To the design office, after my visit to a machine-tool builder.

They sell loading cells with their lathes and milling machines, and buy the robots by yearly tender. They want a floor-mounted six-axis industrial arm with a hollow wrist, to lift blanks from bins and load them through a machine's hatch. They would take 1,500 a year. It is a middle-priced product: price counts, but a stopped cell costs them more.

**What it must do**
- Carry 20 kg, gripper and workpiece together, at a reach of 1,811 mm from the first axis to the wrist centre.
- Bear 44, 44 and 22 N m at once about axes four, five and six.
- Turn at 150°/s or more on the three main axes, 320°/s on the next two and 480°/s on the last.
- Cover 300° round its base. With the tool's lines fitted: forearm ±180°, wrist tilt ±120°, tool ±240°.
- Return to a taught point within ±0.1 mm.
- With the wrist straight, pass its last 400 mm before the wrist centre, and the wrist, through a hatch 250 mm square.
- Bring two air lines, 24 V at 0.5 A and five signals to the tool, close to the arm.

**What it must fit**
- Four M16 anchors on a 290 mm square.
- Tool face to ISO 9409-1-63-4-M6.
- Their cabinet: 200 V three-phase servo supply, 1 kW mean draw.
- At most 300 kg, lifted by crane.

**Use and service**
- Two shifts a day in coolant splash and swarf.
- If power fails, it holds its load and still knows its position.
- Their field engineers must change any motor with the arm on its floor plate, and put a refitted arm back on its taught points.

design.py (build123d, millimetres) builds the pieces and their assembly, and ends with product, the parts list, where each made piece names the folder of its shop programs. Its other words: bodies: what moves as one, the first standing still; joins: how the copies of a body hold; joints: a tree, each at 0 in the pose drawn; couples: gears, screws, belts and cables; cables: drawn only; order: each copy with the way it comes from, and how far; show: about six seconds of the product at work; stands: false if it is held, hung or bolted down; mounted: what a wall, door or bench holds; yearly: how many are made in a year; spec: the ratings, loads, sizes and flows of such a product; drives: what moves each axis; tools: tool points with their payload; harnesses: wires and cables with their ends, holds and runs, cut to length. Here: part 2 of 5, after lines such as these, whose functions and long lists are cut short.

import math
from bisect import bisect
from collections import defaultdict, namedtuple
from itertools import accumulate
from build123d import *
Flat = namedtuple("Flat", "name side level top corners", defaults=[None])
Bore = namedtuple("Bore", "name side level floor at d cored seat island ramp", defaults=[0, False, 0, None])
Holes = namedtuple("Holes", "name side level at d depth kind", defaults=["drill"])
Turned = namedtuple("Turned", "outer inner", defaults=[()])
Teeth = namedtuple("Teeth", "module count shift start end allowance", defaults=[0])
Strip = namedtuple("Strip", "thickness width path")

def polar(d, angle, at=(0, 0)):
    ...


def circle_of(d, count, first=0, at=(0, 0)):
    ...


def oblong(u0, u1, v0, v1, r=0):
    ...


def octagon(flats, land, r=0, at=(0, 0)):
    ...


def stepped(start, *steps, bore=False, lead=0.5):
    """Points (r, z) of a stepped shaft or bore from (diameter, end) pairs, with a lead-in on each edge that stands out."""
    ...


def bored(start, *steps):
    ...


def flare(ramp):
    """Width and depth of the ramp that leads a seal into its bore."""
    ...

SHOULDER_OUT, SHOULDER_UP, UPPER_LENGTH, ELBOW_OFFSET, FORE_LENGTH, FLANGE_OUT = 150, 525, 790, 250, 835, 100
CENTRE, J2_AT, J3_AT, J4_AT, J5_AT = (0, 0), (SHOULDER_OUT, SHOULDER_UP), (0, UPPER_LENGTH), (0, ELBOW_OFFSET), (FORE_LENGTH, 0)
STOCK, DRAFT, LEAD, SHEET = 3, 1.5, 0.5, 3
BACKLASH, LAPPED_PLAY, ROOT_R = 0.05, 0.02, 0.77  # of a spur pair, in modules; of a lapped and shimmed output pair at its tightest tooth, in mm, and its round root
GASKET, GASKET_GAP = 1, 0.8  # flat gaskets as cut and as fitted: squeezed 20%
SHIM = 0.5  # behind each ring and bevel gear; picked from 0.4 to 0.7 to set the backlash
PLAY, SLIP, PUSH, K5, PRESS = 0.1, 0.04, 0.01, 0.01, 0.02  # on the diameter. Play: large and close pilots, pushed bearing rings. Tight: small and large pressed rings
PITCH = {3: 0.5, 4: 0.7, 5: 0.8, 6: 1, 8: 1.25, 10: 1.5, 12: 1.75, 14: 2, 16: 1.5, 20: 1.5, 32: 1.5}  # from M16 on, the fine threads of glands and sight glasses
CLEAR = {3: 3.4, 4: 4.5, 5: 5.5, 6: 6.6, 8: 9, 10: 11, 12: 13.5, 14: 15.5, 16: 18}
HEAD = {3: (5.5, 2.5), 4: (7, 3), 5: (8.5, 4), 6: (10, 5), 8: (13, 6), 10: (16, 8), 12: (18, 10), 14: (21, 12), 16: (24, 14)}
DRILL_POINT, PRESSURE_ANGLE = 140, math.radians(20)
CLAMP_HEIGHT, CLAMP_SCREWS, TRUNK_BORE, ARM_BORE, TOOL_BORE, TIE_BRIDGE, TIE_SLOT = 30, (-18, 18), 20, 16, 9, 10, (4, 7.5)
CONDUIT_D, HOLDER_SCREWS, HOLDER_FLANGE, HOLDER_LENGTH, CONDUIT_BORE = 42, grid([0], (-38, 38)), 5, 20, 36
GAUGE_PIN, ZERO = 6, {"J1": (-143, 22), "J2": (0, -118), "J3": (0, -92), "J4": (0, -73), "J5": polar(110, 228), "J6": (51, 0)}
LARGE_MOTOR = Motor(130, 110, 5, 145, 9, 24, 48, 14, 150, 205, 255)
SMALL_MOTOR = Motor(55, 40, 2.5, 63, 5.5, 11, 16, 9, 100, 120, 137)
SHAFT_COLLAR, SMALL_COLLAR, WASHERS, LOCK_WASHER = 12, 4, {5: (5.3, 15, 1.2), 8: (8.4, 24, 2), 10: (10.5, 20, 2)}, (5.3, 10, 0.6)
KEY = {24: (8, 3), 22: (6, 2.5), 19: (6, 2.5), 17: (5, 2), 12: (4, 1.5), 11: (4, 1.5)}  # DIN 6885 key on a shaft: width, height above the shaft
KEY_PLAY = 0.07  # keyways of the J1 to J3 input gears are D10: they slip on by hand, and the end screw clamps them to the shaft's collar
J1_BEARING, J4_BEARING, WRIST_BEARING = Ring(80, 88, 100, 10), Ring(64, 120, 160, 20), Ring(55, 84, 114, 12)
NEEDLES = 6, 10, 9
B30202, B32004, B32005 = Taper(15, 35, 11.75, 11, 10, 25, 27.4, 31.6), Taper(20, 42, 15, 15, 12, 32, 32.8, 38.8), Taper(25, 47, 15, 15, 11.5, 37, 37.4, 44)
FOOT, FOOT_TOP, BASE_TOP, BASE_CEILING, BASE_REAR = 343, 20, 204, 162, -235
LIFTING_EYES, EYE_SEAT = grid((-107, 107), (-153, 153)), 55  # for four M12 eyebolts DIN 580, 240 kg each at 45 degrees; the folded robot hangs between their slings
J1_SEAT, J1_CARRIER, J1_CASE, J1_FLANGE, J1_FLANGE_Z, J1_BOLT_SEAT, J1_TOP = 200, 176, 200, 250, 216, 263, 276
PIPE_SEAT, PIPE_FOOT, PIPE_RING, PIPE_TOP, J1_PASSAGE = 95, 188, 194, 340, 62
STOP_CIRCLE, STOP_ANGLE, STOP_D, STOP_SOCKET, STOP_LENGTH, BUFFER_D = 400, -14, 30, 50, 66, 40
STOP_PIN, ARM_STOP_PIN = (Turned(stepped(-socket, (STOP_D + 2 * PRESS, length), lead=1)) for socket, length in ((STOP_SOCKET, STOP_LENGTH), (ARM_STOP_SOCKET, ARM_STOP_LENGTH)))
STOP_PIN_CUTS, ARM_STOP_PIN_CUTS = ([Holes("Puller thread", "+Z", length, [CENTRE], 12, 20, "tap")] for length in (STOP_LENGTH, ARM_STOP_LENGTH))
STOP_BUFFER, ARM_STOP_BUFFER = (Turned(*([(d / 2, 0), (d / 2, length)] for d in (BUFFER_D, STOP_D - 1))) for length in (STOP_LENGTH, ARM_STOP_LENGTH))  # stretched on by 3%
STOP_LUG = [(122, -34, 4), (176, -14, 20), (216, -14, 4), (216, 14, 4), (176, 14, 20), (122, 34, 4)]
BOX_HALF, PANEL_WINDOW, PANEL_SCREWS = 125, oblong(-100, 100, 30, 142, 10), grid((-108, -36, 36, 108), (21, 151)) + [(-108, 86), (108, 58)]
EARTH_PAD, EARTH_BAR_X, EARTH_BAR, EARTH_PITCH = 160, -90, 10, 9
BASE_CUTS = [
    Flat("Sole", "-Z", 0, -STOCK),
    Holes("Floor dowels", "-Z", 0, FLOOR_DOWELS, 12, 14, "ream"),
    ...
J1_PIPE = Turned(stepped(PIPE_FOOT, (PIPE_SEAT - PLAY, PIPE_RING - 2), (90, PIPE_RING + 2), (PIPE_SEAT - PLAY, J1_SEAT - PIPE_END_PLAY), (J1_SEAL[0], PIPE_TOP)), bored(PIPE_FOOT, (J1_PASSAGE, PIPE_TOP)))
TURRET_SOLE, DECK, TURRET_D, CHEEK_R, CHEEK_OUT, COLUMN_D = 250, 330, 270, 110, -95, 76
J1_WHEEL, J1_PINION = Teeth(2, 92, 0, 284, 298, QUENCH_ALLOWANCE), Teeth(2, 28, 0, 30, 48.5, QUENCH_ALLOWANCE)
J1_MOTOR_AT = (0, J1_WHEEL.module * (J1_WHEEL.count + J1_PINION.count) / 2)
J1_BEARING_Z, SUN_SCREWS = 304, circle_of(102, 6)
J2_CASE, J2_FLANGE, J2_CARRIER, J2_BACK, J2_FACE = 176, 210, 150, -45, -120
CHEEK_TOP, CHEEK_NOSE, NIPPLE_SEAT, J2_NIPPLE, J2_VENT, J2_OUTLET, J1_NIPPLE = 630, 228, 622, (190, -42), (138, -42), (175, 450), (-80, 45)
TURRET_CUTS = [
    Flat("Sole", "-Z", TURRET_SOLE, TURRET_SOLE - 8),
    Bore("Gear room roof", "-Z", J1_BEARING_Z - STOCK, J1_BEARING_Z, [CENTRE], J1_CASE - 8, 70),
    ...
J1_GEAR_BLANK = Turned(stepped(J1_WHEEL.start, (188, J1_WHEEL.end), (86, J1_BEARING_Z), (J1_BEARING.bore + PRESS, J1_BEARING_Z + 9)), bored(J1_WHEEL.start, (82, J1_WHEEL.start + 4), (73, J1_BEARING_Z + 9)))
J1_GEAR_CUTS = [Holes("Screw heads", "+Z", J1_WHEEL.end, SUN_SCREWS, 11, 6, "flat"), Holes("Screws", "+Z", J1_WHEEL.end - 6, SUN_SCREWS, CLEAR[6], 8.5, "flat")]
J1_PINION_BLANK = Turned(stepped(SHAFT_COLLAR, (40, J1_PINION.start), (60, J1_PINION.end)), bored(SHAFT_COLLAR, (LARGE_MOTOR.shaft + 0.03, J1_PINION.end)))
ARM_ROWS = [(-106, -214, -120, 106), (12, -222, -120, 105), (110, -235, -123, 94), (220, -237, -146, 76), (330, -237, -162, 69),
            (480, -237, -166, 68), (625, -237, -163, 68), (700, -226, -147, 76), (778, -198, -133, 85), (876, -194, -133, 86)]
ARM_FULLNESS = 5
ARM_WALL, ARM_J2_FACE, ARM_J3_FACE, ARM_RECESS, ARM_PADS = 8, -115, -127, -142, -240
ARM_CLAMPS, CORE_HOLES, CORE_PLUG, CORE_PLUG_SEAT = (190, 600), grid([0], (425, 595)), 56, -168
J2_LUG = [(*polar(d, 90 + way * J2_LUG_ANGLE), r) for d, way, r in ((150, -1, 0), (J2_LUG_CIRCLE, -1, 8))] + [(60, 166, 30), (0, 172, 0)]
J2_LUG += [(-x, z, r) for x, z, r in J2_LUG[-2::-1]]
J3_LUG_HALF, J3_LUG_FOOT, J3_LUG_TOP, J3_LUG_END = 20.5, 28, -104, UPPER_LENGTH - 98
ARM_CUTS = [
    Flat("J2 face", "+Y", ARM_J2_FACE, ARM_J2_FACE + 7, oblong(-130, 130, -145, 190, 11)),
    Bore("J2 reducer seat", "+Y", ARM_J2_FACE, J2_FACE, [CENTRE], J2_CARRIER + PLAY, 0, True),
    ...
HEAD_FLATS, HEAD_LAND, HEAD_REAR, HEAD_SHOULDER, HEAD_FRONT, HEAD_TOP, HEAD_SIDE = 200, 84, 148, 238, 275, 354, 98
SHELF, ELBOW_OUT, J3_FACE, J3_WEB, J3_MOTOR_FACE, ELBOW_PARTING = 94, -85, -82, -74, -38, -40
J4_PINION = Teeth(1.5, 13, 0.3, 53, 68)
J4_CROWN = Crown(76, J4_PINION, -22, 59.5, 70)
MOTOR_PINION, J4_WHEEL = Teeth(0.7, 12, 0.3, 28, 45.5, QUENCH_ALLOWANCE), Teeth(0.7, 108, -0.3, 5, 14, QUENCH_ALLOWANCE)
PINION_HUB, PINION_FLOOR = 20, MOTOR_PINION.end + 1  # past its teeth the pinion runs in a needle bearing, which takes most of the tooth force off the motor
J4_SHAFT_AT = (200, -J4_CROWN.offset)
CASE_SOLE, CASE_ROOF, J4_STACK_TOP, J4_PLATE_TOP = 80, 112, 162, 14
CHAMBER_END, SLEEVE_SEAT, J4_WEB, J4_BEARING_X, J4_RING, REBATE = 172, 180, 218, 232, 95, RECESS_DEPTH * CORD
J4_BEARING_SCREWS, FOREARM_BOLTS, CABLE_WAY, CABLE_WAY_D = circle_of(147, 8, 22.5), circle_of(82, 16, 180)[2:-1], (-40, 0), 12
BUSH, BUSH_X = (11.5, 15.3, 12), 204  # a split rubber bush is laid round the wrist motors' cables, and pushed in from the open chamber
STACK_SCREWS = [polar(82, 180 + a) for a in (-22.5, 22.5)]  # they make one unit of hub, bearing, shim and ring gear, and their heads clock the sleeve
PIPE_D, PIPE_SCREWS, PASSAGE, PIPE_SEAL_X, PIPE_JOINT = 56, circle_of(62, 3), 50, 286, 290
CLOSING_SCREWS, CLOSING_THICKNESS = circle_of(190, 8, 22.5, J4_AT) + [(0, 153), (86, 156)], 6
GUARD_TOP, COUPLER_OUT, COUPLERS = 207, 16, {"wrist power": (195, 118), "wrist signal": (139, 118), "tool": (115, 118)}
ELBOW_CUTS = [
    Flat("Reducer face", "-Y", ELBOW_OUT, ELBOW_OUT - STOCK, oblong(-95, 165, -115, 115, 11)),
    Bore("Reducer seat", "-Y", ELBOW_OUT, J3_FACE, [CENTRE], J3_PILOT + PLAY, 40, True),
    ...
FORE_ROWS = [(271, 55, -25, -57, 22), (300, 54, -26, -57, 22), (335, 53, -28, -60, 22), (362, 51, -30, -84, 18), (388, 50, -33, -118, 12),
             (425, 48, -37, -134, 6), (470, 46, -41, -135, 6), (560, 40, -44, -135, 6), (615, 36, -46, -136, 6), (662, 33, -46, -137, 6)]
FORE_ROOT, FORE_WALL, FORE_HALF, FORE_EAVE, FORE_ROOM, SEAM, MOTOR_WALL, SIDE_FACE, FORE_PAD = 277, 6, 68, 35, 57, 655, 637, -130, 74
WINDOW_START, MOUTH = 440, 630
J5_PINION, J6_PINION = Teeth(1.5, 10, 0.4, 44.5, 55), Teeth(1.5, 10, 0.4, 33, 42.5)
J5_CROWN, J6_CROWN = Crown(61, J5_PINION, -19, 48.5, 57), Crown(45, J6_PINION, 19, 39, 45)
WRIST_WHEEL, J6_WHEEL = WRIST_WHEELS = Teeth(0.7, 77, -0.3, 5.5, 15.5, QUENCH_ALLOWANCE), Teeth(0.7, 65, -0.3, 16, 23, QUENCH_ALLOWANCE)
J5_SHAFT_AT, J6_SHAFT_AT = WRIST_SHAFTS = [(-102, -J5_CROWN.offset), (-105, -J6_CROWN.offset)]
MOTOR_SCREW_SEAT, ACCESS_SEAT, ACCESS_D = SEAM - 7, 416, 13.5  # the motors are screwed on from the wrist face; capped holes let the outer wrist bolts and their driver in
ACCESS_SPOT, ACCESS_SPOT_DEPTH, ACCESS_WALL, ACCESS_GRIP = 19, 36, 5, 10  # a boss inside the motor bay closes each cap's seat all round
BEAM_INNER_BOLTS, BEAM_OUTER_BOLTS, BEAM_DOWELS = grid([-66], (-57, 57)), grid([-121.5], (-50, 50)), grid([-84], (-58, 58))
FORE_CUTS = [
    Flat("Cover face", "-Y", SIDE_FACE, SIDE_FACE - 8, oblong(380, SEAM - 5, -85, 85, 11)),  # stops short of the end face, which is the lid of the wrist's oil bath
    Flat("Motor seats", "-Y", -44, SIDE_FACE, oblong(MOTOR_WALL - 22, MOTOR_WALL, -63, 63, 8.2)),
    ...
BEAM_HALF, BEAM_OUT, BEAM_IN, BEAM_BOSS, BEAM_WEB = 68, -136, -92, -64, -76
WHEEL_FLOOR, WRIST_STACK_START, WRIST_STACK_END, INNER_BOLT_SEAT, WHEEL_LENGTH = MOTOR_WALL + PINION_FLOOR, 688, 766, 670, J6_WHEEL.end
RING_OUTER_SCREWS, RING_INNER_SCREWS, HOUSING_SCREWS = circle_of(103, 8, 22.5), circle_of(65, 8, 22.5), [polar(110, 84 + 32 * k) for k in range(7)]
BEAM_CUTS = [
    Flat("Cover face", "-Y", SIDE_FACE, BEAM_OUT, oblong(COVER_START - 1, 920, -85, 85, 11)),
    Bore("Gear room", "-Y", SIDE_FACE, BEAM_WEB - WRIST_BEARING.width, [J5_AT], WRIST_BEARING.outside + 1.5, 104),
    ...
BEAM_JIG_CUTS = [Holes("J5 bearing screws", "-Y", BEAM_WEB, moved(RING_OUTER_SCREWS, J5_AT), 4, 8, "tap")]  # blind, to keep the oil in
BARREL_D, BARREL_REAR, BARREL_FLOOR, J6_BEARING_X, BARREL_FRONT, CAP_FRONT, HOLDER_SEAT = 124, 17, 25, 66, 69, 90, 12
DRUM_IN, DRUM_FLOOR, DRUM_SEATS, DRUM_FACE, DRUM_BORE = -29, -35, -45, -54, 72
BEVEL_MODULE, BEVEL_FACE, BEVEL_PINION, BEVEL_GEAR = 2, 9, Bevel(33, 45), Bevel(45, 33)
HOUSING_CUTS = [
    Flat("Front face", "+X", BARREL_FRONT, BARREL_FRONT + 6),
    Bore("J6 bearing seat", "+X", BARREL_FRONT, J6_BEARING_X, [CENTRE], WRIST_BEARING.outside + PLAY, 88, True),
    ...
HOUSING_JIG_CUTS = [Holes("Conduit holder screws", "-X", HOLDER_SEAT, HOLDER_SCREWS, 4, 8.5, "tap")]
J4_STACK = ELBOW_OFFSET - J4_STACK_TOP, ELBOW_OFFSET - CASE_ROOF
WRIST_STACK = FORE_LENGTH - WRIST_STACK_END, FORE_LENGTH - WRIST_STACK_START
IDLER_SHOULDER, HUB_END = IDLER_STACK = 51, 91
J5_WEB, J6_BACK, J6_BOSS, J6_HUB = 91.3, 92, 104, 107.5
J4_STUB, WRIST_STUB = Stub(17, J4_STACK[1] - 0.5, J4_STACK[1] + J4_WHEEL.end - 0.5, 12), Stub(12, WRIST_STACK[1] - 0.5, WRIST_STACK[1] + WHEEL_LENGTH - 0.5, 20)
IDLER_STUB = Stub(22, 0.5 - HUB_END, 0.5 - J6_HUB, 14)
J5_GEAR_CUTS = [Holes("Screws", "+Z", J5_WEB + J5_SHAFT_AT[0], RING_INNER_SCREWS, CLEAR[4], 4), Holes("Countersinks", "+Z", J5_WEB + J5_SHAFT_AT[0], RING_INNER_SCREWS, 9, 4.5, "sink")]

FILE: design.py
def forearm_bolt_ways(level, depth):
    return [Holes("Forearm bolts", "+Z", level, FOREARM_BOLTS, CLEAR[6], depth), Holes("Cable way", "+Z", level, [CABLE_WAY], CABLE_WAY_D, depth)]


J4_HUB_CUTS = [*forearm_bolt_ways(FORE_ROOT, 26), Holes("Forearm dowel", "+Z", FORE_ROOT, STACK_SCREWS[:1], 5, 5, "ream"),
               Holes("Stack screws", "-Z", J4_BEARING_X + J4_BEARING.width, STACK_SCREWS, 5, 12.5, "tap")]
J4_GEAR_CUTS = [*forearm_bolt_ways(J4_SHAFT_AT[0] - J4_WEB, 15), Holes("Stack screws", "+Z", J4_SHAFT_AT[0] - J4_WEB, STACK_SCREWS, 5.2, 15)]
CABLE_LEAD_IN = oblong(-54, -32, -22, 22, 7)
J4_SLEEVE_CUTS = [
    Holes("Bolt heads", "-Z", CHAMBER_END, FOREARM_BOLTS, 11, SLEEVE_SEAT - CHAMBER_END, "flat"), Holes("Forearm bolts", "-Z", SLEEVE_SEAT, FOREARM_BOLTS, CLEAR[6], 39),
    Flat("Cable lead-in", "-Z", CHAMBER_END + 6, CHAMBER_END, CABLE_LEAD_IN), Flat("Room for the cable's bend", "-Z", CHAMBER_END + 26, CHAMBER_END + 6, oblong(-47.7, -32.3, -16, 16, 7.5)),
    Holes("Bush seat", "-Z", CHAMBER_END + 26, [CABLE_WAY], round(BUSH[1]), BUSH[2], "flat"),
    Holes("Cable way", "-Z", BUSH_X + BUSH[2] / 2, [CABLE_WAY], CABLE_WAY_D, 9), Holes("Pipe screws", "-Z", CHAMBER_END, PIPE_SCREWS, 3, 12, "tap")]
J4_SLEEVE_JIG_CUTS = [Holes("Stack screw heads", "+Z", J4_WEB, STACK_SCREWS, HEAD[5][0] + 0.2, 6)]

# ---------------------------------------------------------------- Bent sheet: thickness, width, and the middle line (x, z)
BASE_CLAMP, MAST_TOP, TURRET_CLAMP, BRACKET_TOP = 105, 625, -125, 400  # between the first two the lines hang loose on the J1 axis, and share its twist
BASE_BRACKET = Strip(SHEET, 50, [(100, BASE_CEILING - SHEET / 2), (CLAMP_HEIGHT / 2 + SHEET / 2, BASE_CEILING - SHEET / 2), (CLAMP_HEIGHT / 2 + SHEET / 2, BASE_CLAMP - 12)])
TURRET_BRACKET = Strip(SHEET, 62, [(-56, DECK + SHEET / 2), (-85, DECK + SHEET / 2), (-85, BRACKET_TOP - SHEET / 2), (-145, BRACKET_TOP - SHEET / 2)])
MAST_SHEET, MAST_FOOT = 5, DECK + SHEET
MAST_X, COLUMN_TOP, COLUMN_LID_THICKNESS = -48, MAST_TOP - MAST_SHEET, 3
CABLE_MAST = Strip(MAST_SHEET, 50, [(-78, MAST_FOOT + MAST_SHEET / 2), (MAST_X, MAST_FOOT + MAST_SHEET / 2), (MAST_X, MAST_TOP - MAST_SHEET / 2), (26, MAST_TOP - MAST_SHEET / 2)])
# The column shuts in the twisting lines and the J1 pipe's mouth. Its foot is sealed into the turret, and a gland holds its lid under the mast.
CABLE_COLUMN = Turned(*([(d / 2, DECK), (d / 2, COLUMN_TOP - COLUMN_LID_THICKNESS)] for d in (COLUMN_D, COLUMN_D - 4)))
COLUMN_LID = Turned(stepped(COLUMN_TOP - 15, (COLUMN_D - 4 - 2 * PLAY, COLUMN_TOP - COLUMN_LID_THICKNESS), (COLUMN_D + 2, COLUMN_TOP)),
                    bored(COLUMN_TOP - 15, (COLUMN_D - 12, COLUMN_TOP - COLUMN_LID_THICKNESS), (32.3, COLUMN_TOP)))
CLOSING_FACE, CONDUIT_START = HEAD_REAR - GASKET_GAP - CLOSING_THICKNESS, 108
CONDUIT_BRACKET = Strip(SHEET, 90, [(CLOSING_FACE - SHEET / 2, 146), (CLOSING_FACE - SHEET / 2, 182), (CONDUIT_START - SHEET / 2, 182), (CONDUIT_START - SHEET / 2, ELBOW_OFFSET + 48)])
BRACKET_SCREWS = [at for at in CLOSING_SCREWS if at[1] < CONDUIT_BRACKET.path[1][1] and at[0] < CONDUIT_BRACKET.width / 2]
ARM_GUARD, GUARD_MIDDLE = Strip(2, 480, [(-29, 8), (-29, CLAMP_HEIGHT + 1), (29, CLAMP_HEIGHT + 1), (29, 8)]), sum(ARM_CLAMPS) / 2
ELBOW_GUARD, ELBOW_GUARD_X = Strip(2, 126, [(HEAD_SIDE + 1, 231), (HEAD_SIDE + 1, GUARD_TOP - 1), (132, GUARD_TOP - 1)]), 151

# ================================================================ Sketches and features
WAY = {sign + axis: Vector(*(float(sign + "1") * (axis == a) for a in "XYZ")) for sign in "+-" for axis in "XYZ"}


def point(side, level, u=0, v=0):
    return Vector({"X": (level, u, v), "Y": (u, level, v), "Z": (u, v, level)}[side[1]])


def seat(side, level, at=CENTRE):
    """A place on a face, with Z the way that the face looks."""
    return Plane(point(side, level, *at), x_dir=(0, 1, 0) if side[1] == "X" else (1, 0, 0), z_dir=WAY[side]).location


def outline(corners, side="+Z", level=0):
    """A sketch of straight lines with rounded corners."""
    spots, turns, edges = [point(side, level, *c[:2]) for c in corners], [], []
    for k, (here, corner) in enumerate(zip(spots, corners)):
        r = corner[2] if len(corner) > 2 else 0
        a, b = (spots[k - 1] - here).normalized(), (spots[(k + 1) % len(spots)] - here).normalized()
        half = math.radians(a.get_angle(b)) / 2
        turns.append([here + a * r / math.tan(half), here + (a + b).normalized() * (r / math.sin(half) - r), here + b * r / math.tan(half)] if r else [here])
    for turn, following in zip(turns, turns[1:] + turns[:1]):
        edges += [Edge.make_three_point_arc(*turn)] if len(turn) > 1 else []
        edges.append(Edge.make_line(turn[-1], following[0]))
    face = Face(Wire(edges))
    return face if face.normal_at().dot(WAY[side]) > 0 else -face


def pad(corners, side, start, end, mode=Mode.ADD):
    extrude(outline(corners, side, start), abs(end - start), dir=point(side, end - start), mode=mode)


def drafted(corners, axis, start, end, edge=0, draft=DRAFT, mode=Mode.ADD):
    """An extrusion that narrows toward its end, where its edge is rounded."""
    side = ("+" if end > start else "-") + axis
    with BuildPart() as block:
        extrude(outline(corners, side, start), abs(end - start), taper=draft)
        if edge:
            fillet(block.faces().sort_by(Axis((0, 0, 0), WAY[side]))[-1].edges(), edge)
    add(block.part, mode=mode)


def spun(profile, axis="Z", at=(CENTRE,), mode=Mode.ADD):
    """Revolves a profile of (radius, place along the axis) about that axis, at each place."""
    solid = Solid.revolve(outline(profile, "+Y"), 360, Axis.Z)
    add([seat("+" + axis, 0, p) * solid for p in at], mode=mode)


def disc(d, start, end, axis="Z", at=(CENTRE,), bore=0, mode=Mode.ADD):
    spun([(bore / 2, start), (d / 2, start), (d / 2, end), (bore / 2, end)], axis, at, mode)


def turned(blank):
    spun([*blank.outer, *(blank.inner or [(0, blank.outer[0][1]), (0, blank.outer[-1][1])])[::-1]])


def pilot(holes):
    """Diameter and depth of the drill that goes ahead of a tap or reamer; other holes keep their own."""
    d, depth = holes.d, holes.depth
    return (d - PITCH[d], depth + 2 * PITCH[d]) if holes.kind == "tap" else (round(d - 0.2, 1), depth + 1) if holes.kind == "ream" else (d, depth)


def lead_in(bore):
    """Width and depth of a seat's chamfer or ramp."""
    return flare(bore.ramp) if bore.ramp else (LEAD, LEAD)


def machine(cuts):
    """Faces, bores and holes, in the order listed."""
    for cut in cuts:
        out = float(cut.side[0] + "1")
        if isinstance(cut, Flat):
            pad(cut.corners or oblong(-1000, 1000, -1000, 1000), cut.side, cut.level, cut.top + out, Mode.SUBTRACT)
            continue
        r = cut.d / 2
        if isinstance(cut, Bore):
            depth = abs(cut.floor - cut.level)
            wide, deep = lead_in(cut)
            profile = [(cut.island / 2, 0), *([(r + wide, 0), (r, deep)] if cut.seat else [(r, 0)]), (r, depth), (cut.island / 2, depth)]
        elif cut.kind == "sink":
            profile = [(0, 0), (r, 0), (0, r)]
        else:
            d, depth = pilot(cut)
            tip = 0 if cut.kind in ("flat", "seat") else d / 2 / math.tan(math.radians(DRILL_POINT / 2))
            profile = [(0, -1), (r, -1), (r, cut.depth), *([(d / 2, cut.depth), (d / 2, depth)] if d < cut.d else []), (0, depth + tip)]
        spun([(radius, cut.level - out * down) for radius, down in profile], cut.side[1], cut.at, Mode.SUBTRACT)


def faired(rows, count):
    """Rows at even steps, on curves that pass through the given ones and never overshoot them."""
    steps = [math.hypot(b[0] - a[0], max(abs(v - u) for u, v in zip(a[1:5], b[1:5]))) for a, b in zip(rows, rows[1:])]
    rates = [[(v - u) / h for u, v in zip(a, b)] for a, b, h in zip(rows, rows[1:], steps)]
    slopes = [rates[0], *([2 * p * q / (p + q) if p * q > 0 else 0 for p, q in zip(a, b)] for a, b in zip(rates, rates[1:])), rates[-1]]
    for i in range(count):
        s, k = i * sum(steps) / (count - 1), 0
        while k < len(steps) - 1 and s > steps[k]:
            s, k = s - steps[k], k + 1
        t, h = s / steps[k], steps[k]
        yield [(1 + 2 * t) * (1 - t) ** 2 * a + t * (1 - t) ** 2 * h * p + t * t * (3 - 2 * t) * b + t * t * (t - 1) * h * q for a, b, p, q in zip(rows[k], rows[k + 1], slopes[k], slopes[k + 1])]


def arm_section(along, outer, inner, half):
    """A full, nearly square section of the upper arm, drafted from its middle plane."""
    y, thick, edges, lean = (outer + inner) / 2, (inner - outer) / 2, [], half * math.tan(math.radians(DRAFT))
    for high in (half, -half):
        turns = [k * math.pi / 400 for k in range(401)]
        rise = [math.sin(t) ** (2 / ARM_FULLNESS) if 0 < k < 400 else 0 for k, t in enumerate(turns)]
        fine = [Vector(high * r, y + (thick - lean * r) * math.copysign(abs(math.cos(t)) ** (2 / ARM_FULLNESS), math.cos(t)), along) for t, r in zip(turns, rise)]
        run = [0, *accumulate((b - a).length for a, b in zip(fine, fine[1:]))]
        spots = [(bisect(run, s := run[-1] * k / 12) - 1, s) for k in range(1, 12)]
        points = [fine[0], *(fine[i] + (fine[i + 1] - fine[i]) * ((s - run[i]) / (run[i + 1] - run[i])) for i, s in spots), fine[-1]]
        ways = [Vector(way * high, -lean, 0).normalized() * (run[-1] / 12) for way in (1, -1)]
        edges.append(Edge.make_spline(points, ways, parameters=list(range(13)), scale=False))
    return Wire(edges)


def barrel(row, way):
    """Rows that close an end of the upper arm round its joint."""
    along, outer, inner, r = row
    return [(along + way * r * (1 - math.sqrt(1 - f * f)), outer, inner, r * f) for f in (0.12, 0.2, 0.3, 0.4, 0.5, 0.6, 0.7, 0.8, 0.87, 0.93, 0.97, 0.99, 1)][::way]


def fore_section(x, left, ridge, right, r, half=FORE_HALF, eave=FORE_EAVE):
    """The forearm's section: flat above the motors, with a long facet that falls to its left side."""
    upper = [(left - 1, eave, 12), (ridge, half, 25), (right + 2, half, r)]
    return outline([(left, 0), *upper, (right, 0), *[(y, -z, r) for y, z, r in upper[::-1]]], "+X", x).outer_wire()


# ---------------------------------------------------------------- Teeth
def tip_radius(teeth):
    return teeth.module * (teeth.count / 2 + 1 + teeth.shift)


def root_radius(teeth):
    return tip_radius(teeth) - 2.25 * teeth.module


def thinned(teeth):
    """This gear's half of its pair's backlash, on the pitch circle."""
    return teeth.module * (BACKLASH + teeth.allowance) / 2


def half_tooth(teeth, r):
    """Half the angle that an involute tooth spans at radius r."""
    pitch = teeth.module * teeth.count / 2
    slope = math.acos(min(pitch * math.cos(PRESSURE_ANGLE) / r, 1))
    thickness = teeth.module * (math.pi / 2 + 2 * teeth.shift * math.tan(PRESSURE_ANGLE)) - thinned(teeth)
    return thickness / 2 / pitch + math.tan(PRESSURE_ANGLE) - PRESSURE_ANGLE - math.tan(slope) + slope


def hobbed(teeth):
    """Cuts the gaps of a spur gear; a tooth stands on +X."""
    root, tip = root_radius(teeth), tip_radius(teeth) + 0.02
    foot = max(root, teeth.module * teeth.count / 2 * math.cos(PRESSURE_ANGLE))
    middle = math.pi / teeth.count
    radii = root, *(foot + (tip - foot) * (k / 4) ** 1.5 for k in range(5)), tip + 1
    flanks = [[Vector(*polar(2 * r, math.degrees(middle + way * (middle - half_tooth(teeth, min(r, tip))))), teeth.start) for r in radii] for way in (1, -1)]
    edges = [Edge.make_line(flanks[0][k], flanks[1][k]) for k in (0, -1)]
    for f in flanks:
        involute = Edge.make_spline(f[1:-1]) if teeth.count < 20 else Edge.make_three_point_arc(*f[1:-1:2])
        edges += [involute, Edge.make_line(*f[-2:]), *([Edge.make_line(*f[:2])] if foot > root else [])]
    gap = Solid.extrude(Face(Wire(edges)), (0, 0, teeth.end - teeth.start))
    with PolarLocations(0, teeth.count):
        add(gap, mode=Mode.SUBTRACT)


def crown_top(crown):
    return -(tip_radius(crown.pinion) - 1.9 * crown.pinion.module)


def crown_flank(crown, x, depth, way):
    """How far to one side the rolling pinion clears a face gear, at x along the pinion and that depth under its axis."""
    teeth, y = crown.pinion, crown.offset
    span = math.sqrt(tip_radius(teeth) ** 2 - depth ** 2)
    for _ in range(6):
        angles = [math.asin((crown.offset + s) / math.hypot(x, y)) - (math.atan2(s, depth) - way * half_tooth(teeth, math.hypot(s, depth))) * teeth.count / crown.count
                  for s in (span * k / 40 for k in range(-40, 41))]
        y = x * math.tan(way * max(way * a for a in angles))
    return y + way * LAPPED_PLAY / 2


def crown_gap(crown):
    """Five sections of one gap of a face gear, each down one flank, through the round root and up the other. The root is widened for the cutter"""
    top, floor, sections = -crown_top(crown) - 0.05, tip_radius(crown.pinion) + 0.3, []
    near, far = math.sqrt(crown.inner ** 2 - (abs(crown.offset) + 3) ** 2), math.sqrt(crown.outer ** 2 - (abs(crown.offset) - 3.5) ** 2)
    for x in (near + (far - near) * k / 4 for k in range(5)):
        rows = [(crown_flank(crown, x, d, -1), crown_flank(crown, x, d, 1), d) for d in (floor - ROOT_R + (top - floor + ROOT_R) * k / 4 for k in range(5))]
        middle = (rows[0][0] + rows[0][1]) / 2
        rows = list(accumulate(rows, lambda below, row: (min(below[0], row[0]), max(below[1], row[1]), row[2]), initial=(middle - ROOT_R, middle + ROOT_R)))[1:]
        sections.append([*((x, a, -d) for a, _, d in rows[::-1]), (x, middle, -floor), *((x, b, -d) for _, b, d in rows)])
    return sections


def bevel_point(bevel, back, height, across=0):
    """A point of a bevel gear with its apex at the origin: so far back from the heel, above the pitch cone and across."""
    cone, length = math.atan2(bevel.count, bevel.mate), BEVEL_MODULE * math.hypot(*bevel) / 2
    f = 1 - back / length
    return f * (length * math.sin(cone) + height * math.cos(cone)), f * across, f * (height * math.sin(cone) - length * math.cos(cone))

def bevel_gap(bevel):
    """Toe and heel sections of one gap of a straight bevel gear."""
    spur = Teeth(BEVEL_MODULE, bevel.count * math.hypot(*bevel) / bevel.mate, 0, 0, 0)
    pitch = spur.module * spur.count / 2
    thinning = (LAPPED_PLAY - BACKLASH * BEVEL_MODULE) / 4
    flank = [(h, (pitch + h) * (math.pi / spur.count - half_tooth(spur, pitch + h)) + thinning) for h in (BEVEL_MODULE * k for k in (0.9, 0.5, 0, -0.4, -0.8))]
    section = [*((h, -t) for h, t in flank), (-1.1 * BEVEL_MODULE, 0), *flank[::-1]]
    return [[bevel_point(bevel, back, h, t) for h, t in section] for back in (BEVEL_FACE + 6, -1)]


def bevel_rim(bevel):
    """The blank's outline from the foot of the back cone to the toe; the teeth are stub teeth."""
    return [(round(r, 2), round(z, 2)) for r, _, z in (bevel_point(bevel, back, BEVEL_MODULE * h) for back, h in ((0, -2.5), (0, 0.8), (BEVEL_FACE, 0.8)))]


def gap_edges(section):
    """Flank, root and flank of a tooth gap."""
    root = len(section) // 2
    return [Edge.make_spline([Vector(p) for p in section[:root]]), Edge.make_three_point_arc(*section[root - 1:root + 2]), Edge.make_spline([Vector(p) for p in section[root + 1:]])]


def gashed(sections, count):
    gap = Solid.make_loft([Wire([*gap_edges(s), Edge.make_line(s[-1], s[0])]) for s in sections])
    with PolarLocations(0, count):
        add(gap, mode=Mode.SUBTRACT)


def hexagon(flats):
    return circle_of(flats / math.cos(math.pi / 6), 6)


def key_seat(stub):
    """The slot for a stub's key. It runs out at the end, where the washer closes it."""
    (width, height), out = KEY[stub.d], math.copysign(1, stub.end)
    return Flat("Key seat", "+X", stub.d / 2 + height - width, stub.d / 2 + 0.2, oblong(-width / 2, width / 2, *sorted((stub.end - out * stub.key, stub.end + out * width)), width / 2 - 0.01))


def keyway(shaft, start, end, play=0):
    width, height = KEY[shaft][0] + play, KEY[shaft][1]
    pad(oblong(0, shaft / 2 + height + 0.3, -width / 2, width / 2), "+Z", start, end, Mode.SUBTRACT)


# ---------------------------------------------------------------- Gear blanks
def shaft_blank(teeth, run_out, collar, bearing, stack, stub):
    """Teeth, a neck for the hob that flares into the collar, the seat of the pressed cone, a journal on which the other slides, and the wheel's stub."""
    neck = math.floor(10 * root_radius(teeth) - 1) / 5
    head = stepped(teeth.start, (2 * tip_radius(teeth), teeth.end), (neck, teeth.end + run_out), (collar, stack[0]), lead=0.3)[:-4]
    journal = stepped(teeth.end, (collar, stack[0]), (bearing.bore + K5, stack[0] + bearing.cone), (bearing.bore - PUSH, stub.start), (stub.d + PRESS, stub.end), lead=0.3)[2:]
    return Turned([*head, (collar / 2, teeth.end + run_out + 7), *journal])


def stub_cuts(stub, screw):
    return [Holes("End screw", "+Z" if stub.end > 0 else "-Z", stub.end, [CENTRE], screw, 3 * screw, "tap"), key_seat(stub)]


def puller_threads(level, thickness, apart):
    return [Holes("Puller threads", "+Z", level, circle_of(apart, 2, 90), 5, thickness + 2, "tap")]


def spacer(bearing, stack, inner=False):
    """A tube between two cups, or two cones. The outer one is matched to its pocket, so that the keepers clamp the cups.
    The inner one carries the end screw's force, and is matched to set the preload."""
    length = stack[1] - stack[0] - 2 * (bearing.cone if inner else bearing.width)
    outside, bore = (bearing.bore + 3.6, bearing.bore + 0.2) if inner else (bearing.outside - 0.2, bearing.outside - 5)
    return Turned(stepped(0, (outside, length), lead=0.3), [(bore / 2, 0), (bore / 2, length)])


J4_SHAFT = shaft_blank(J4_PINION, 10, 25, B32004, J4_STACK, J4_STUB)
J5_SHAFT, J6_SHAFT = (shaft_blank(teeth, 6, 20, B30202, WRIST_STACK, WRIST_STUB) for teeth in (J5_PINION, J6_PINION))
J4_SHAFT_CUTS, WRIST_SHAFT_CUTS, BEVEL_SHAFT_CUTS = stub_cuts(J4_STUB, 8), stub_cuts(WRIST_STUB, 5), stub_cuts(IDLER_STUB, 8)
J4_SPACER, WRIST_SPACER = spacer(B32004, J4_STACK), spacer(B30202, WRIST_STACK)
J4_INNER_SPACER, WRIST_INNER_SPACER, IDLER_SPACER = spacer(B32004, J4_STACK, True), spacer(B30202, WRIST_STACK, True), spacer(B32005, IDLER_STACK, True)
PINION_NECK = 6.6
MOTOR_PINION_BLANK = Turned([(PINION_HUB / 2 - 0.3, SMALL_COLLAR), (PINION_HUB / 2, SMALL_COLLAR + 0.3), (PINION_HUB / 2, 17.7), (PINION_NECK / 2, 21.5),
                             *stepped(21.5, (PINION_NECK, MOTOR_PINION.start), (2 * tip_radius(MOTOR_PINION), MOTOR_PINION.end), (NEEDLES[0] - PUSH, PINION_FLOOR + NEEDLES[2]), lead=0.3)[2:]])
KEY_END = 15
MOTOR_PINION_CUTS = [Holes("Keyway run-out and vent", "+X", PINION_HUB / 2, [(0, KEY_END)], 4.5, 6),
                     Holes("Shaft bore", "-Z", SMALL_COLLAR, [CENTRE], SMALL_MOTOR.shaft - PRESS, SMALL_MOTOR.reach - SMALL_COLLAR + 0.5, "ream")]
J4_WHEEL_BLANK = Turned(stepped(0, (27, J4_WHEEL.start), (2 * tip_radius(J4_WHEEL), J4_WHEEL.end), lead=0.3), bored(0, (J4_STUB.d, J4_WHEEL.end)))
WRIST_WHEEL_BLANK = Turned(stepped(0, (20, WRIST_WHEEL.start), (2 * tip_radius(WRIST_WHEEL), WRIST_WHEEL.end), (20, WHEEL_LENGTH), lead=0.3), bored(0, (WRIST_STUB.d, WHEEL_LENGTH)))
J6_WHEEL_BLANK = Turned(stepped(0, (20, J6_WHEEL.start), (2 * tip_radius(J6_WHEEL), WHEEL_LENGTH), lead=0.3), WRIST_WHEEL_BLANK.inner)
J4_WHEEL_CUTS, WRIST_WHEEL_CUTS, J6_WHEEL_CUTS = (puller_threads(teeth.end, teeth.end - teeth.start, apart) for teeth, apart in ((J4_WHEEL, 48), (WRIST_WHEEL, 30), (J6_WHEEL, 30)))
J4_BACK, J5_BACK = J4_SHAFT_AT[0] - J4_BEARING_X, J5_SHAFT_AT[0] - BEAM_WEB + WRIST_BEARING.width
J4_GEAR_BLANK = Turned(stepped(J4_BACK - 4, (J4_BEARING.bore - SLIP, J4_BACK + SHIM), (J4_RING, J4_BACK + REBATE), (116, J4_BACK + 10), (2 * J4_CROWN.outer, 0), lead=0.3)[:-2]
                       + [(J4_CROWN.outer, crown_top(J4_CROWN))],
                       bored(J4_BACK - 4, (PIPE_D + 0.5, J4_SHAFT_AT[0] - J4_WEB - 4), (J4_BEARING.bore, J4_SHAFT_AT[0] - J4_WEB))
                       + [(J4_CROWN.inner, J4_SHAFT_AT[0] - J4_WEB), (J4_CROWN.inner, crown_top(J4_CROWN))])
J5_GEAR_BLANK = Turned([(J5_CROWN.outer - LEAD, J5_BACK + SHIM), (J5_CROWN.outer, J5_BACK + SHIM + LEAD), (J5_CROWN.outer, crown_top(J5_CROWN))],
                       bored(J5_BACK + SHIM, (WRIST_BEARING.bore, J5_WEB + J5_SHAFT_AT[0])) + [(J5_CROWN.inner, J5_WEB + J5_SHAFT_AT[0]), (J5_CROWN.inner, crown_top(J5_CROWN))])
J6_GEAR_FOOT, J6_GEAR_BACK, J6_GEAR_BOSS, J6_GEAR_HUB = (z + J6_SHAFT_AT[0] for z in (HUB_END + SHIM, J6_BACK, J6_BOSS, J6_HUB))
J6_BOSS_D, J6_HUB_D, IDLER_COLLAR = 68, 34, 32  # a solid boss backs the teeth, out to the pinion's end
J6_GEAR_BLANK = Turned([(IDLER_COLLAR / 2, J6_GEAR_FOOT), (J6_HUB_D / 2, J6_GEAR_BACK), (J6_CROWN.outer, J6_GEAR_BACK), (J6_CROWN.outer, crown_top(J6_CROWN)), (J6_BOSS_D / 2, crown_top(J6_CROWN)),
                        (J6_BOSS_D / 2 - 4, J6_GEAR_BOSS), (J6_HUB_D / 2, J6_GEAR_BOSS), (J6_HUB_D / 2, J6_GEAR_HUB - LEAD), (J6_HUB_D / 2 - LEAD, J6_GEAR_HUB)], bored(J6_GEAR_FOOT, (IDLER_STUB.d, J6_GEAR_HUB)))
J6_GEAR_CUTS = [Bore("Relief inside the teeth", "+Z", crown_top(J6_CROWN), J6_GEAR_BACK + 3, [CENTRE], 2 * J6_CROWN.inner, island=J6_BOSS_D), *puller_threads(J6_GEAR_BOSS, J6_BOSS - J6_BACK, 48)]
BEVEL_SHAFT_BLANK = Turned([*stepped(IDLER_STUB.end, (IDLER_STUB.d + PRESS, IDLER_STUB.start), (B32005.bore - PUSH, -IDLER_SHOULDER - B32005.cone), (B32005.bore + K5, -IDLER_SHOULDER),
                                     (IDLER_COLLAR, bevel_rim(BEVEL_PINION)[0][1]))[:-2], (IDLER_COLLAR / 2, bevel_rim(BEVEL_PINION)[0][1]), *bevel_rim(BEVEL_PINION)])
BEVEL_BACK = SHIM - J6_BEARING_X
BEVEL_GEAR_BLANK = Turned([(38 - LEAD, BEVEL_BACK), (38, BEVEL_BACK + LEAD), (38, bevel_rim(BEVEL_GEAR)[0][1]), *bevel_rim(BEVEL_GEAR)], bored(BEVEL_BACK, (WRIST_BEARING.bore, bevel_rim(BEVEL_GEAR)[2][1])))
BEVEL_GEAR_CUTS = [Holes("Flange screws", "-Z", BEVEL_BACK, RING_INNER_SCREWS, 4, 10, "tap")]


# ================================================================ Castings: the skin with its machining stock, less its cores, then machined
def ridged(axis, pull, low, high):
    """Drafts the ends of what is there, which lies along an axis across the pull."""
    third, = set("XYZ") - {axis, pull}
    fall = 200 * math.tan(math.radians(DRAFT))
    corners = [(low, 0), (low + fall, -200), (high - fall, -200), (high, 0), (high - fall, 200), (low + fall, 200)]
    pad([c if axis < pull else c[::-1] for c in corners], "+" + third, -1000, 1000, Mode.INTERSECT)


def boss(profile, axis, pull, low, high, at=CENTRE):
    with BuildPart() as part:
        spun(profile, axis, [at])
        ridged(axis, pull, low, high)
    return part.part


def base_skin():
    with BuildPart() as skin:
        drafted(oblong(-FOOT / 2, FOOT / 2, -FOOT / 2, FOOT / 2, 24), "Z", -STOCK, FOOT_TOP + 2, edge=4)
        loft([outline(oblong(-half, half, -half, half, r), "+Z", z) for half, r, z in ((150, 95, 10), (138, 134, BASE_TOP + STOCK))])
        fillet(skin.faces().filter_by(Plane.XY).sort_by(Axis.Z)[1].inner_wires()[0].edges(), 8)
        drafted(oblong(BASE_REAR - 5.5, -60, -BOX_HALF, BOX_HALF, 10), "Z", -STOCK, 170, edge=7, draft=1.1)  # connector box
        for angle in (0, 90, 270):  # ribs
            for across in (-48, 48):
                with Locations(Rot(0, 0, angle)):
                    add(Solid.make_loft([outline(oblong(128, out, across - half, across + half, 3), "+Z", z).outer_wire() for out, half, z in ((166, 9, 15), (136, 5, 130))]))
        for x, y in LIFTING_EYES:
            drafted(oblong(x - 17, x + 17, *sorted((math.copysign(100, y), y + math.copysign(17, y))), 16), "Z", 10, EYE_SEAT + STOCK)
        with Locations(Rot(0, 0, STOP_ANGLE + 180)):  # lug that the J1 stop pin meets
            add(Solid.extrude_taper(outline(STOP_LUG, "+Z", 160), (0, 0, BASE_TOP - 158), DRAFT))
    return skin.part


def base_cores():
    with BuildPart() as core:
        loft([outline(oblong(-half, half, -half, half, r), "+Z", z) for half, r, z in ((140, 85, -STOCK - 1), (129, 117, BASE_CEILING + STOCK))])
        fillet(core.faces().sort_by(Axis.Z)[-1].edges(), 6)
        drafted(oblong(74, 102, -26, 26, 5), "Z", BASE_CEILING + STOCK, BASE_CEILING - STOCK, mode=Mode.SUBTRACT)
        pad(oblong(14 - BOX_HALF, BOX_HALF - 14, 12, 159, 10), "+X", BASE_REAR + 18, -55)
        drafted(oblong(EARTH_BAR_X - 9, EARTH_BAR_X + 9, -53, 53, 5), "Z", BASE_CEILING + STOCK, EARTH_PAD - STOCK, mode=Mode.SUBTRACT)
        pad(PANEL_WINDOW, "+X", BASE_REAR - 20, BASE_REAR + 19)
        disc(J1_PASSAGE, BASE_CEILING, BASE_TOP + STOCK + 1)
    return core.part


def turret_skin():
    with BuildPart() as skin:
        spun([(0, TURRET_SOLE - 10), (TURRET_D / 2, TURRET_SOLE - 10), (TURRET_D / 2, DECK + 8, 14), (0, DECK + 8)])
        pad([(-95, 0), (95, 0), (70, 192, 20), (-70, 192, 20)], "+Z", TURRET_SOLE - 10, DECK + 10)  # lobe under the J1 motor
        pad([(0, TURRET_SOLE - 5.5), (130, TURRET_SOLE - 2.5), (200, TURRET_SOLE + 35), (200, DECK + 3), (0, DECK + 7), (-140, DECK + 4), (-140, TURRET_SOLE - 2.5)], "+X", -150, 150, Mode.INTERSECT)
        back, front, top = SHOULDER_OUT - CHEEK_R, SHOULDER_OUT + CHEEK_R, SHOULDER_UP + CHEEK_R
        cheek = [(back + 2, TURRET_SOLE - 4.5, 8), (CHEEK_NOSE, TURRET_SOLE - 4.5, 8), (CHEEK_NOSE, 320, 80), (front, 490, 110), (front, top, CHEEK_R - 1), (back, top, CHEEK_R - 1)]
        drafted(cheek, "Y", 0, CHEEK_OUT - STOCK, edge=3, draft=1.2)
        drafted(cheek, "Y", 0, STOCK, draft=10)
        for end in (-10, ZERO["J1"][1] + 10):  # ear for the gauge pin
            drafted(oblong(ZERO["J1"][0] - 10, -120, TURRET_SOLE - 4, TURRET_SOLE + 18, 3), "Y", 0, end)
        for pocket in ([(106, 322, 14), (210, 322, 14), (222, 394, 14), (106, 394, 14)], oblong(122, 162, 268, 308, 14)):
            drafted(pocket, "Y", CHEEK_OUT - STOCK, -26, edge=5, draft=4, mode=Mode.SUBTRACT)
    return skin.part


def turret_cores():
    with BuildPart() as core:
        disc(J1_CASE - 2 * STOCK, TURRET_SOLE - 10, J1_BEARING_Z - STOCK)
        disc(70, TURRET_SOLE, DECK + 10)
        disc(68, J1_WHEEL.start - 16, DECK + 10, at=[J1_MOTOR_AT])
        spun([(0, CHEEK_OUT - 4), (J2_CASE / 2 - 3, CHEEK_OUT - 4), (J2_CASE / 2 - 5, J2_BACK + 5), (52, J2_BACK + 5), (51, 4), (0, 4)], "Y", [J2_AT])
    return core.part


def upper_arm_skin():
    with BuildPart() as skin:
        add(Solid.make_loft([arm_section(*row) for row in faired(barrel(ARM_ROWS[0], 1) + ARM_ROWS[1:-1] + barrel(ARM_ROWS[-1], -1), 40)]))
        for at, r, face, depth in ((CENTRE, 112, ARM_J2_FACE, 48), (J3_AT, 81, ARM_J3_FACE, 36)):  # reducer flanges; J2's rim stands proud of the hub
            add(boss([(0, face + 7), (r, face + 7), (r, face - depth), (0, face - depth)], "Y", "X", face - 47, face + 5, at))
        with BuildPart(mode=Mode.PRIVATE) as lug:  # the J2 stop pin meets its two ends
            pad(J2_LUG, "+Y", ARM_J2_FACE - 50, ARM_J2_FACE + 7)
            ridged("Y", "X", ARM_J2_FACE - 40, ARM_J2_FACE + 4)
        add(lug.part)
        for z in ARM_CLAMPS:
            for way in (-28, 28):
                drafted(oblong(ARM_PADS - STOCK, ARM_PADS + 8, z - 14, z + 14, 3), "X", 0, way)
        for way in (-1, 1):  # ear and pad for the gauge pin
            drafted(oblong(ARM_J2_FACE - 22, ARM_J2_FACE + STOCK, ZERO["J2"][1] - 9, -90, 3), "X", 0, 12 * way)
            drafted(oblong(ARM_J3_FACE - 26, ARM_J3_FACE + STOCK, UPPER_LENGTH + ZERO["J3"][1] - 10, UPPER_LENGTH - 70, 3), "X", 0, 12 * way)
        for way in (-1, 1):  # lug that the J3 stop pin meets, on a wider foot
            drafted([(-165, J3_LUG_END, 3), (-165, J3_LUG_END - 62, 3), (J3_LUG_TOP, J3_LUG_END - 24, 5), (J3_LUG_TOP, J3_LUG_END, 3)], "X", 0, J3_LUG_HALF * way)
            drafted([(-168, J3_LUG_END + 28, 3), (-168, J3_LUG_END - 54, 3), (ARM_J3_FACE - 2, J3_LUG_END - 30, 8), (ARM_J3_FACE - 2, J3_LUG_END + 28, 3)], "X", 0, J3_LUG_FOOT * way)
    return skin.part


def upper_arm_cores():
    rows = [(along, outer + ARM_WALL, inner - ARM_WALL, half - ARM_WALL) for along, outer, inner, half in ARM_ROWS[2:-2]] + [(778, -188, -150, 62), (830, -183, -152, 44)]
    with BuildPart() as core:
        add(Solid.make_loft([arm_section(*row) for row in faired(rows, 24)]))
        disc(70, ARM_J3_FACE + 7, -166, "Y", [J3_AT])
        disc(CORE_PLUG - 6, -155, -195, "Y", CORE_HOLES)
        spun([(0, ARM_RECESS - STOCK), (74, ARM_RECESS - STOCK, 4), (74, -242), (0, -242)], "Y")  # recess for the J2 bolts
    return core.part


def elbow_housing_skin():
    with BuildPart() as skin:
        heads = [octagon(flats, HEAD_LAND, 4.5, J4_AT) for flats in (HEAD_FLATS, HEAD_FLATS, 152)]
        heads = [[(y, z - math.copysign(1, z - ELBOW_OFFSET) * (y / 45 if abs(y) < 45 else 0), r) for y, z, r in head] for head in heads]  # draft on crown and chin
        loft([outline(head, "+X", x) for head, x in zip(heads, (HEAD_REAR - 8, HEAD_SHOULDER, HEAD_FRONT + 8))], ruled=True)
        pad([(HEAD_REAR - 6, ELBOW_PARTING), (HEAD_REAR - 4, -105), (HEAD_FRONT + 4, -105), (HEAD_FRONT + 6, ELBOW_PARTING), (HEAD_FRONT + 3, 105), (HEAD_REAR - 3, 105)], "+Z", 100, 400, Mode.INTERSECT)
        for corners, right, left, edge in (
                (oblong(HEAD_REAR - 3, 210, 335, HEAD_TOP + 4, 4), -42, 36, 0),  # equipment pad
                (oblong(HEAD_REAR - 5, 246, 100, 190, 8), -58, 58, 4),  # neck
                (oblong(HEAD_REAR - 5.5, 182, 141, 216, 3), -42, HEAD_SIDE + 2.5, 0),  # block for the cable inlet
                (oblong(122, 258, CASE_SOLE - 6, 126, 10), -56, 77, 4),  # spur gear case
                (oblong(-82, 150, 73, SHELF + 6, 8), ELBOW_OUT + 2, 60, 3),  # shelf
                ([(-80, -74, 40), (80, -74, 40), (80, 90, 8), (-80, 90, 8)], ELBOW_OUT - STOCK, ELBOW_PARTING + 1, 0),  # J3 plate
                ([(20, -72, 8), (62, -72, 30), (250, 84, 8), (20, 84, 8)], -55, ELBOW_PARTING + 0.5, 0),  # gusset
                ([(60, -22, 8), (136, 18, 26), (136, 82, 4), (60, 82, 4)], ELBOW_OUT - 2, ELBOW_PARTING + 2, 0),  # boss for the J3 stop pin
                (oblong(-12, 12, ZERO["J3"][1] - 11, -64, 6), ELBOW_OUT - STOCK, ELBOW_PARTING + 1, 0),  # ear for the gauge pin
                (oblong(-58, 58, -58, 58, 8), -42, J3_MOTOR_FACE + STOCK, 0)):  # J3 motor pad
            drafted(corners, "Y", ELBOW_PARTING, right, edge)
            drafted(corners, "Y", ELBOW_PARTING, left, edge)
        loft([outline(oblong(74 - half, 74 + half, low, 85, 3), "+Y", y) for half, low, y in ((8, -50, ELBOW_PARTING), (5, 66, 52))])  # rib
    return skin.part


def elbow_housing_cores():
    with BuildPart() as core:
        spun([(0, HEAD_REAR - 10), (77, HEAD_REAR - 10), (77, 249), (58, 249), (58, HEAD_FRONT + 10), (0, HEAD_FRONT + 10)], "X", [J4_AT])
        spun([(0, CASE_SOLE - 10), (37, CASE_SOLE - 10), (37, CASE_ROOF - STOCK), (17, CASE_ROOF - STOCK), (17, 200), (0, 200)], at=[J4_SHAFT_AT])
        pad(oblong(182, 228, -46, -12, 8), "+Z", 121, 200)  # oil sump
        pad(oblong(158, 200, -45, -8, 8), "+Z", 122, 146)
        pad(oblong(144, 190, -10, 54, 10), "+Z", CASE_SOLE - 9, CASE_ROOF - 4)
        spun([(0, ELBOW_OUT - 4), (20, ELBOW_OUT - 4), (20.5, J3_WEB + STOCK), (43, J3_WEB + STOCK), (44, J3_MOTOR_FACE + 4), (0, J3_MOTOR_FACE + 4)], "Y")
    return core.part


def forearm_skin():
    with BuildPart() as skin:
        add(Solid.make_loft([fore_section(*row) for row in faired(FORE_ROWS, 28)]))
        for way in (1, -1):  # slanted nose beside the conduit's mouth
            loft([outline([(SEAM + 8 - back, -42), (SEAM - 10 - back, -28, 20), (SEAM - 17 - back, 24, 14), (SEAM - 60 - back, 50), (700, 50), (700, -42)], "+Z", z) for back, z in ((0, 0), (2, way * 75))], mode=Mode.SUBTRACT)
        ridged("X", "Z", FORE_ROOT - 5, SEAM + 5)
        drafted(oblong(521, 617, -112, -52, 5), "Z", FORE_HALF - 4, FORE_PAD + 2, draft=5)
        drafted(oblong(FORE_ROOT - 3, FORE_ROOT + 13, -10, 10, 3), "Z", -48, ZERO["J4"][1] - 8)  # ear for the gauge pin
    return skin.part


def forearm_cores():
    rows = [(x, left - FORE_WALL, ridge + 12, right + wall, r) for (x, left, ridge, right, _), wall, r in zip(FORE_ROWS[1:-1], (7, 9, 15, 16, 12, 10, 10, 10), (16, 16, 14, 10, 6, 6, 6, 6))]
    with BuildPart() as core:
        add(Solid.make_loft([fore_section(*row, FORE_ROOM - 0.5, FORE_EAVE - 4) for row in faired(rows, 22)]))
        pad(oblong(WINDOW_START, MOTOR_WALL - STOCK, -FORE_ROOM, FORE_ROOM, 6), "+Y", -145, -43)  # motor bay and its window
        reach = ACCESS_SPOT / 2 + ACCESS_WALL
        for y, z in BEAM_OUTER_BOLTS:  # bosses for the access caps
            drafted(oblong(ACCESS_SEAT - ACCESS_SPOT_DEPTH, ACCESS_SEAT + ACCESS_GRIP, SIDE_FACE, y + reach, 6), "Z",
                    math.copysign(FORE_ROOM, z), z - math.copysign(reach, z), edge=4, mode=Mode.SUBTRACT)
        disc(PASSAGE, FORE_ROOT - 8, 310, "X")
        disc(PASSAGE, 600, SEAM, "X")
    return core.part


def wrist_beam_skin():
    with BuildPart() as skin:
        tip = FORE_LENGTH + BEAM_HALF
        drafted([(SEAM - 13, -BEAM_HALF, 6), (tip, -BEAM_HALF, BEAM_HALF - 1), (tip, BEAM_HALF, BEAM_HALF - 1), (SEAM - 13, BEAM_HALF, 6)], "Y", BEAM_OUT, BEAM_IN, edge=4)
        loft([outline([(-100, -foot), (inner, -half, 10), (inner, half, 10), (-100, foot)], "+X", x)  # buttress over the pinion shafts
              for x, inner, half, foot in ((SEAM - 4.5, -44, 64, 66), (668, -49, 64, 66), (692, -57, 44, 65), (735, -70, 32, 60), (795, -78, 30, 52))], ruled=True)
        pad([(SEAM - 4.8, BEAM_OUT - 1), (SEAM - 2.3, -40), (SEAM - 15, -40), (SEAM - 15, BEAM_OUT - 1)], "+Z", -80, 80, Mode.SUBTRACT)
        spun([(0, -100), (65, -100), (63.5, BEAM_BOSS + STOCK), (0, BEAM_BOSS + STOCK)], "Y", [J5_AT])
    return skin.part


def wrist_beam_cores():
    with BuildPart() as core:
        spun([(0, BEAM_OUT - 1), (54, BEAM_OUT - 1), (52.5, BEAM_WEB - STOCK), (40.5, BEAM_WEB - STOCK), (40, BEAM_BOSS + 4), (0, BEAM_BOSS + 4)], "Y", [J5_AT])
        for at in WRIST_SHAFTS:
            spun([(0, SEAM - 8), (21, SEAM - 8), (21, WHEEL_FLOOR - STOCK), (11, WHEEL_FLOOR - STOCK), (11, 800), (0, 800)], "X", [at])
    return core.part


def wrist_housing_skin():
    r = BARREL_D / 2
    with BuildPart() as skin:
        add(boss([(0, BARREL_REAR - 2), (r, BARREL_REAR - 2, 9), (r, BARREL_FRONT + 6), (0, BARREL_FRONT + 6)], "X", "Z", BARREL_REAR - 1, BARREL_FRONT + 4))
        add(boss([(0, DRUM_IN + 2), (41, DRUM_IN + 2, 8), (47, DRUM_SEATS - 4), (0, DRUM_SEATS - 4)], "Y", "Z", DRUM_FACE, DRUM_IN + 1))
        add(boss([(0, DRUM_SEATS + 3), (r - 0.5, DRUM_SEATS + 3, 5), (r - 0.5, DRUM_FACE - 6), (0, DRUM_FACE - 6)], "Y", "Z", DRUM_FACE - 4, DRUM_SEATS + 2))
        for _, z in HOLDER_SCREWS:  # lugs for the conduit holder
            drafted(oblong(HOLDER_SEAT - STOCK, BARREL_FLOOR - 2, -8, 8, 3), "Z", 0, z + math.copysign(8, z))
    return skin.part


def wrist_housing_cores():
    with BuildPart() as core:
        spun([(0, HOLDER_SEAT - 5), (26, HOLDER_SEAT - 5), (26, BARREL_FLOOR + STOCK), (44, BARREL_FLOOR + STOCK), (44, BARREL_FRONT + 6), (0, BARREL_FRONT + 6)], "X")
        disc(DRUM_BORE - 2 * STOCK, DRUM_FLOOR - 2, DRUM_FACE - 10, "Y")
    return core.part


def casting(skin, cores, cuts):
    with BuildPart() as piece:
        add(skin)
        add(cores, mode=Mode.SUBTRACT)
        machine(cuts)
    return piece.part


def make_base():
    return casting(base_skin(), base_cores(), BASE_CUTS)


def make_turret():
    return casting(turret_skin(), turret_cores(), TURRET_CUTS)


def make_upper_arm():
    return casting(upper_arm_skin(), upper_arm_cores(), ARM_CUTS)


def make_elbow_housing():
    return casting(elbow_housing_skin(), elbow_housing_cores(), ELBOW_CUTS)


def make_forearm():
    return casting(forearm_skin(), forearm_cores(), FORE_CUTS)


def make_wrist_beam():
    return casting(wrist_beam_skin(), wrist_beam_cores(), BEAM_CUTS + BEAM_JIG_CUTS)


def make_wrist_housing():
    return casting(wrist_housing_skin(), wrist_housing_cores(), HOUSING_CUTS + HOUSING_JIG_CUTS)


# ================================================================ Turned pieces and gears
def round_piece(blank, cuts=()):
    with BuildPart() as piece:
        turned(blank)
        machine(cuts)
    return piece.part


def make_j1_pipe():
    return round_piece(J1_PIPE)

def make_cable_column():
    return round_piece(CABLE_COLUMN)


def make_column_lid():
    return round_piece(COLUMN_LID)


def make_j1_centre_gear():
    with BuildPart() as gear:
        turned(J1_GEAR_BLANK)
        machine(J1_GEAR_CUTS)
        hobbed(J1_WHEEL)
    return gear.part


def make_j1_pinion():
    with BuildPart() as pinion:
        turned(J1_PINION_BLANK)
        keyway(LARGE_MOTOR.shaft, 0, J1_PINION.end, KEY_PLAY)
        hobbed(J1_PINION)
    return pinion.part


def make_motor_pinion():
    with BuildPart() as pinion:
        turned(MOTOR_PINION_BLANK)
        machine(MOTOR_PINION_CUTS)
        keyway(SMALL_MOTOR.shaft, SMALL_COLLAR, KEY_END)
        hobbed(MOTOR_PINION)
    return pinion.part


def spur_wheel(blank, teeth, cuts, stub):
    with BuildPart() as wheel:
        turned(blank)
        machine(cuts)
        keyway(stub.d, 0, blank.outer[-1][1])
        hobbed(teeth)
    return wheel.part


def make_j4_wheel():
    return spur_wheel(J4_WHEEL_BLANK, J4_WHEEL, J4_WHEEL_CUTS, J4_STUB)


def make_wrist_wheel():
    return spur_wheel(WRIST_WHEEL_BLANK, WRIST_WHEEL, WRIST_WHEEL_CUTS, WRIST_STUB)


def make_j6_wheel():
    return spur_wheel(J6_WHEEL_BLANK, J6_WHEEL, J6_WHEEL_CUTS, WRIST_STUB)


def pinion_shaft(blank, teeth, cuts):
    with BuildPart() as shaft:
        turned(blank)
        machine(cuts)
        hobbed(teeth)
    return shaft.part


def make_j4_pinion_shaft():
    return pinion_shaft(J4_SHAFT, J4_PINION, J4_SHAFT_CUTS)


def make_j5_pinion_shaft():
    return pinion_shaft(J5_SHAFT, J5_PINION, WRIST_SHAFT_CUTS)


def make_j6_pinion_shaft():
    return pinion_shaft(J6_SHAFT, J6_PINION, WRIST_SHAFT_CUTS)


def make_j4_ring_gear():
    with BuildPart() as gear:
        turned(J4_GEAR_BLANK)
        machine(J4_GEAR_CUTS)
        gashed(crown_gap(J4_CROWN), J4_CROWN.count)
    return gear.part


def make_j5_ring_gear():
    with BuildPart() as gear:
        turned(J5_GEAR_BLANK)
        machine(J5_GEAR_CUTS)
        gashed(crown_gap(J5_CROWN), J5_CROWN.count)
    return gear.part


def make_j6_ring_gear():
    with BuildPart() as gear:
        turned(J6_GEAR_BLANK)
        machine(J6_GEAR_CUTS)
        keyway(IDLER_STUB.d, J6_GEAR_FOOT, J6_GEAR_HUB)
        gashed(crown_gap(J6_CROWN), J6_CROWN.count)
    return gear.part


def make_bevel_pinion():
    with BuildPart() as pinion:
        turned(BEVEL_SHAFT_BLANK)
        machine(BEVEL_SHAFT_CUTS)
        gashed(bevel_gap(BEVEL_PINION), BEVEL_PINION.count)
    return pinion.part


def make_bevel_gear():
    with BuildPart() as gear:
        turned(BEVEL_GEAR_BLANK)
        machine(BEVEL_GEAR_CUTS)
        gashed(bevel_gap(BEVEL_GEAR), BEVEL_GEAR.count)
    return gear.part


def make_j4_spacer():
    return round_piece(J4_SPACER)


def make_wrist_spacer():
    return round_piece(WRIST_SPACER)


def make_j4_inner_spacer():
    return round_piece(J4_INNER_SPACER)


def make_wrist_inner_spacer():
    return round_piece(WRIST_INNER_SPACER)


def make_idler_spacer():
    return round_piece(IDLER_SPACER)


def make_stop_pin():
    return round_piece(STOP_PIN, STOP_PIN_CUTS)


def make_stop_buffer():
    return round_piece(STOP_BUFFER)


def make_arm_stop_pin():
    return round_piece(ARM_STOP_PIN, ARM_STOP_PIN_CUTS)


def make_arm_stop_buffer():
    return round_piece(ARM_STOP_BUFFER)
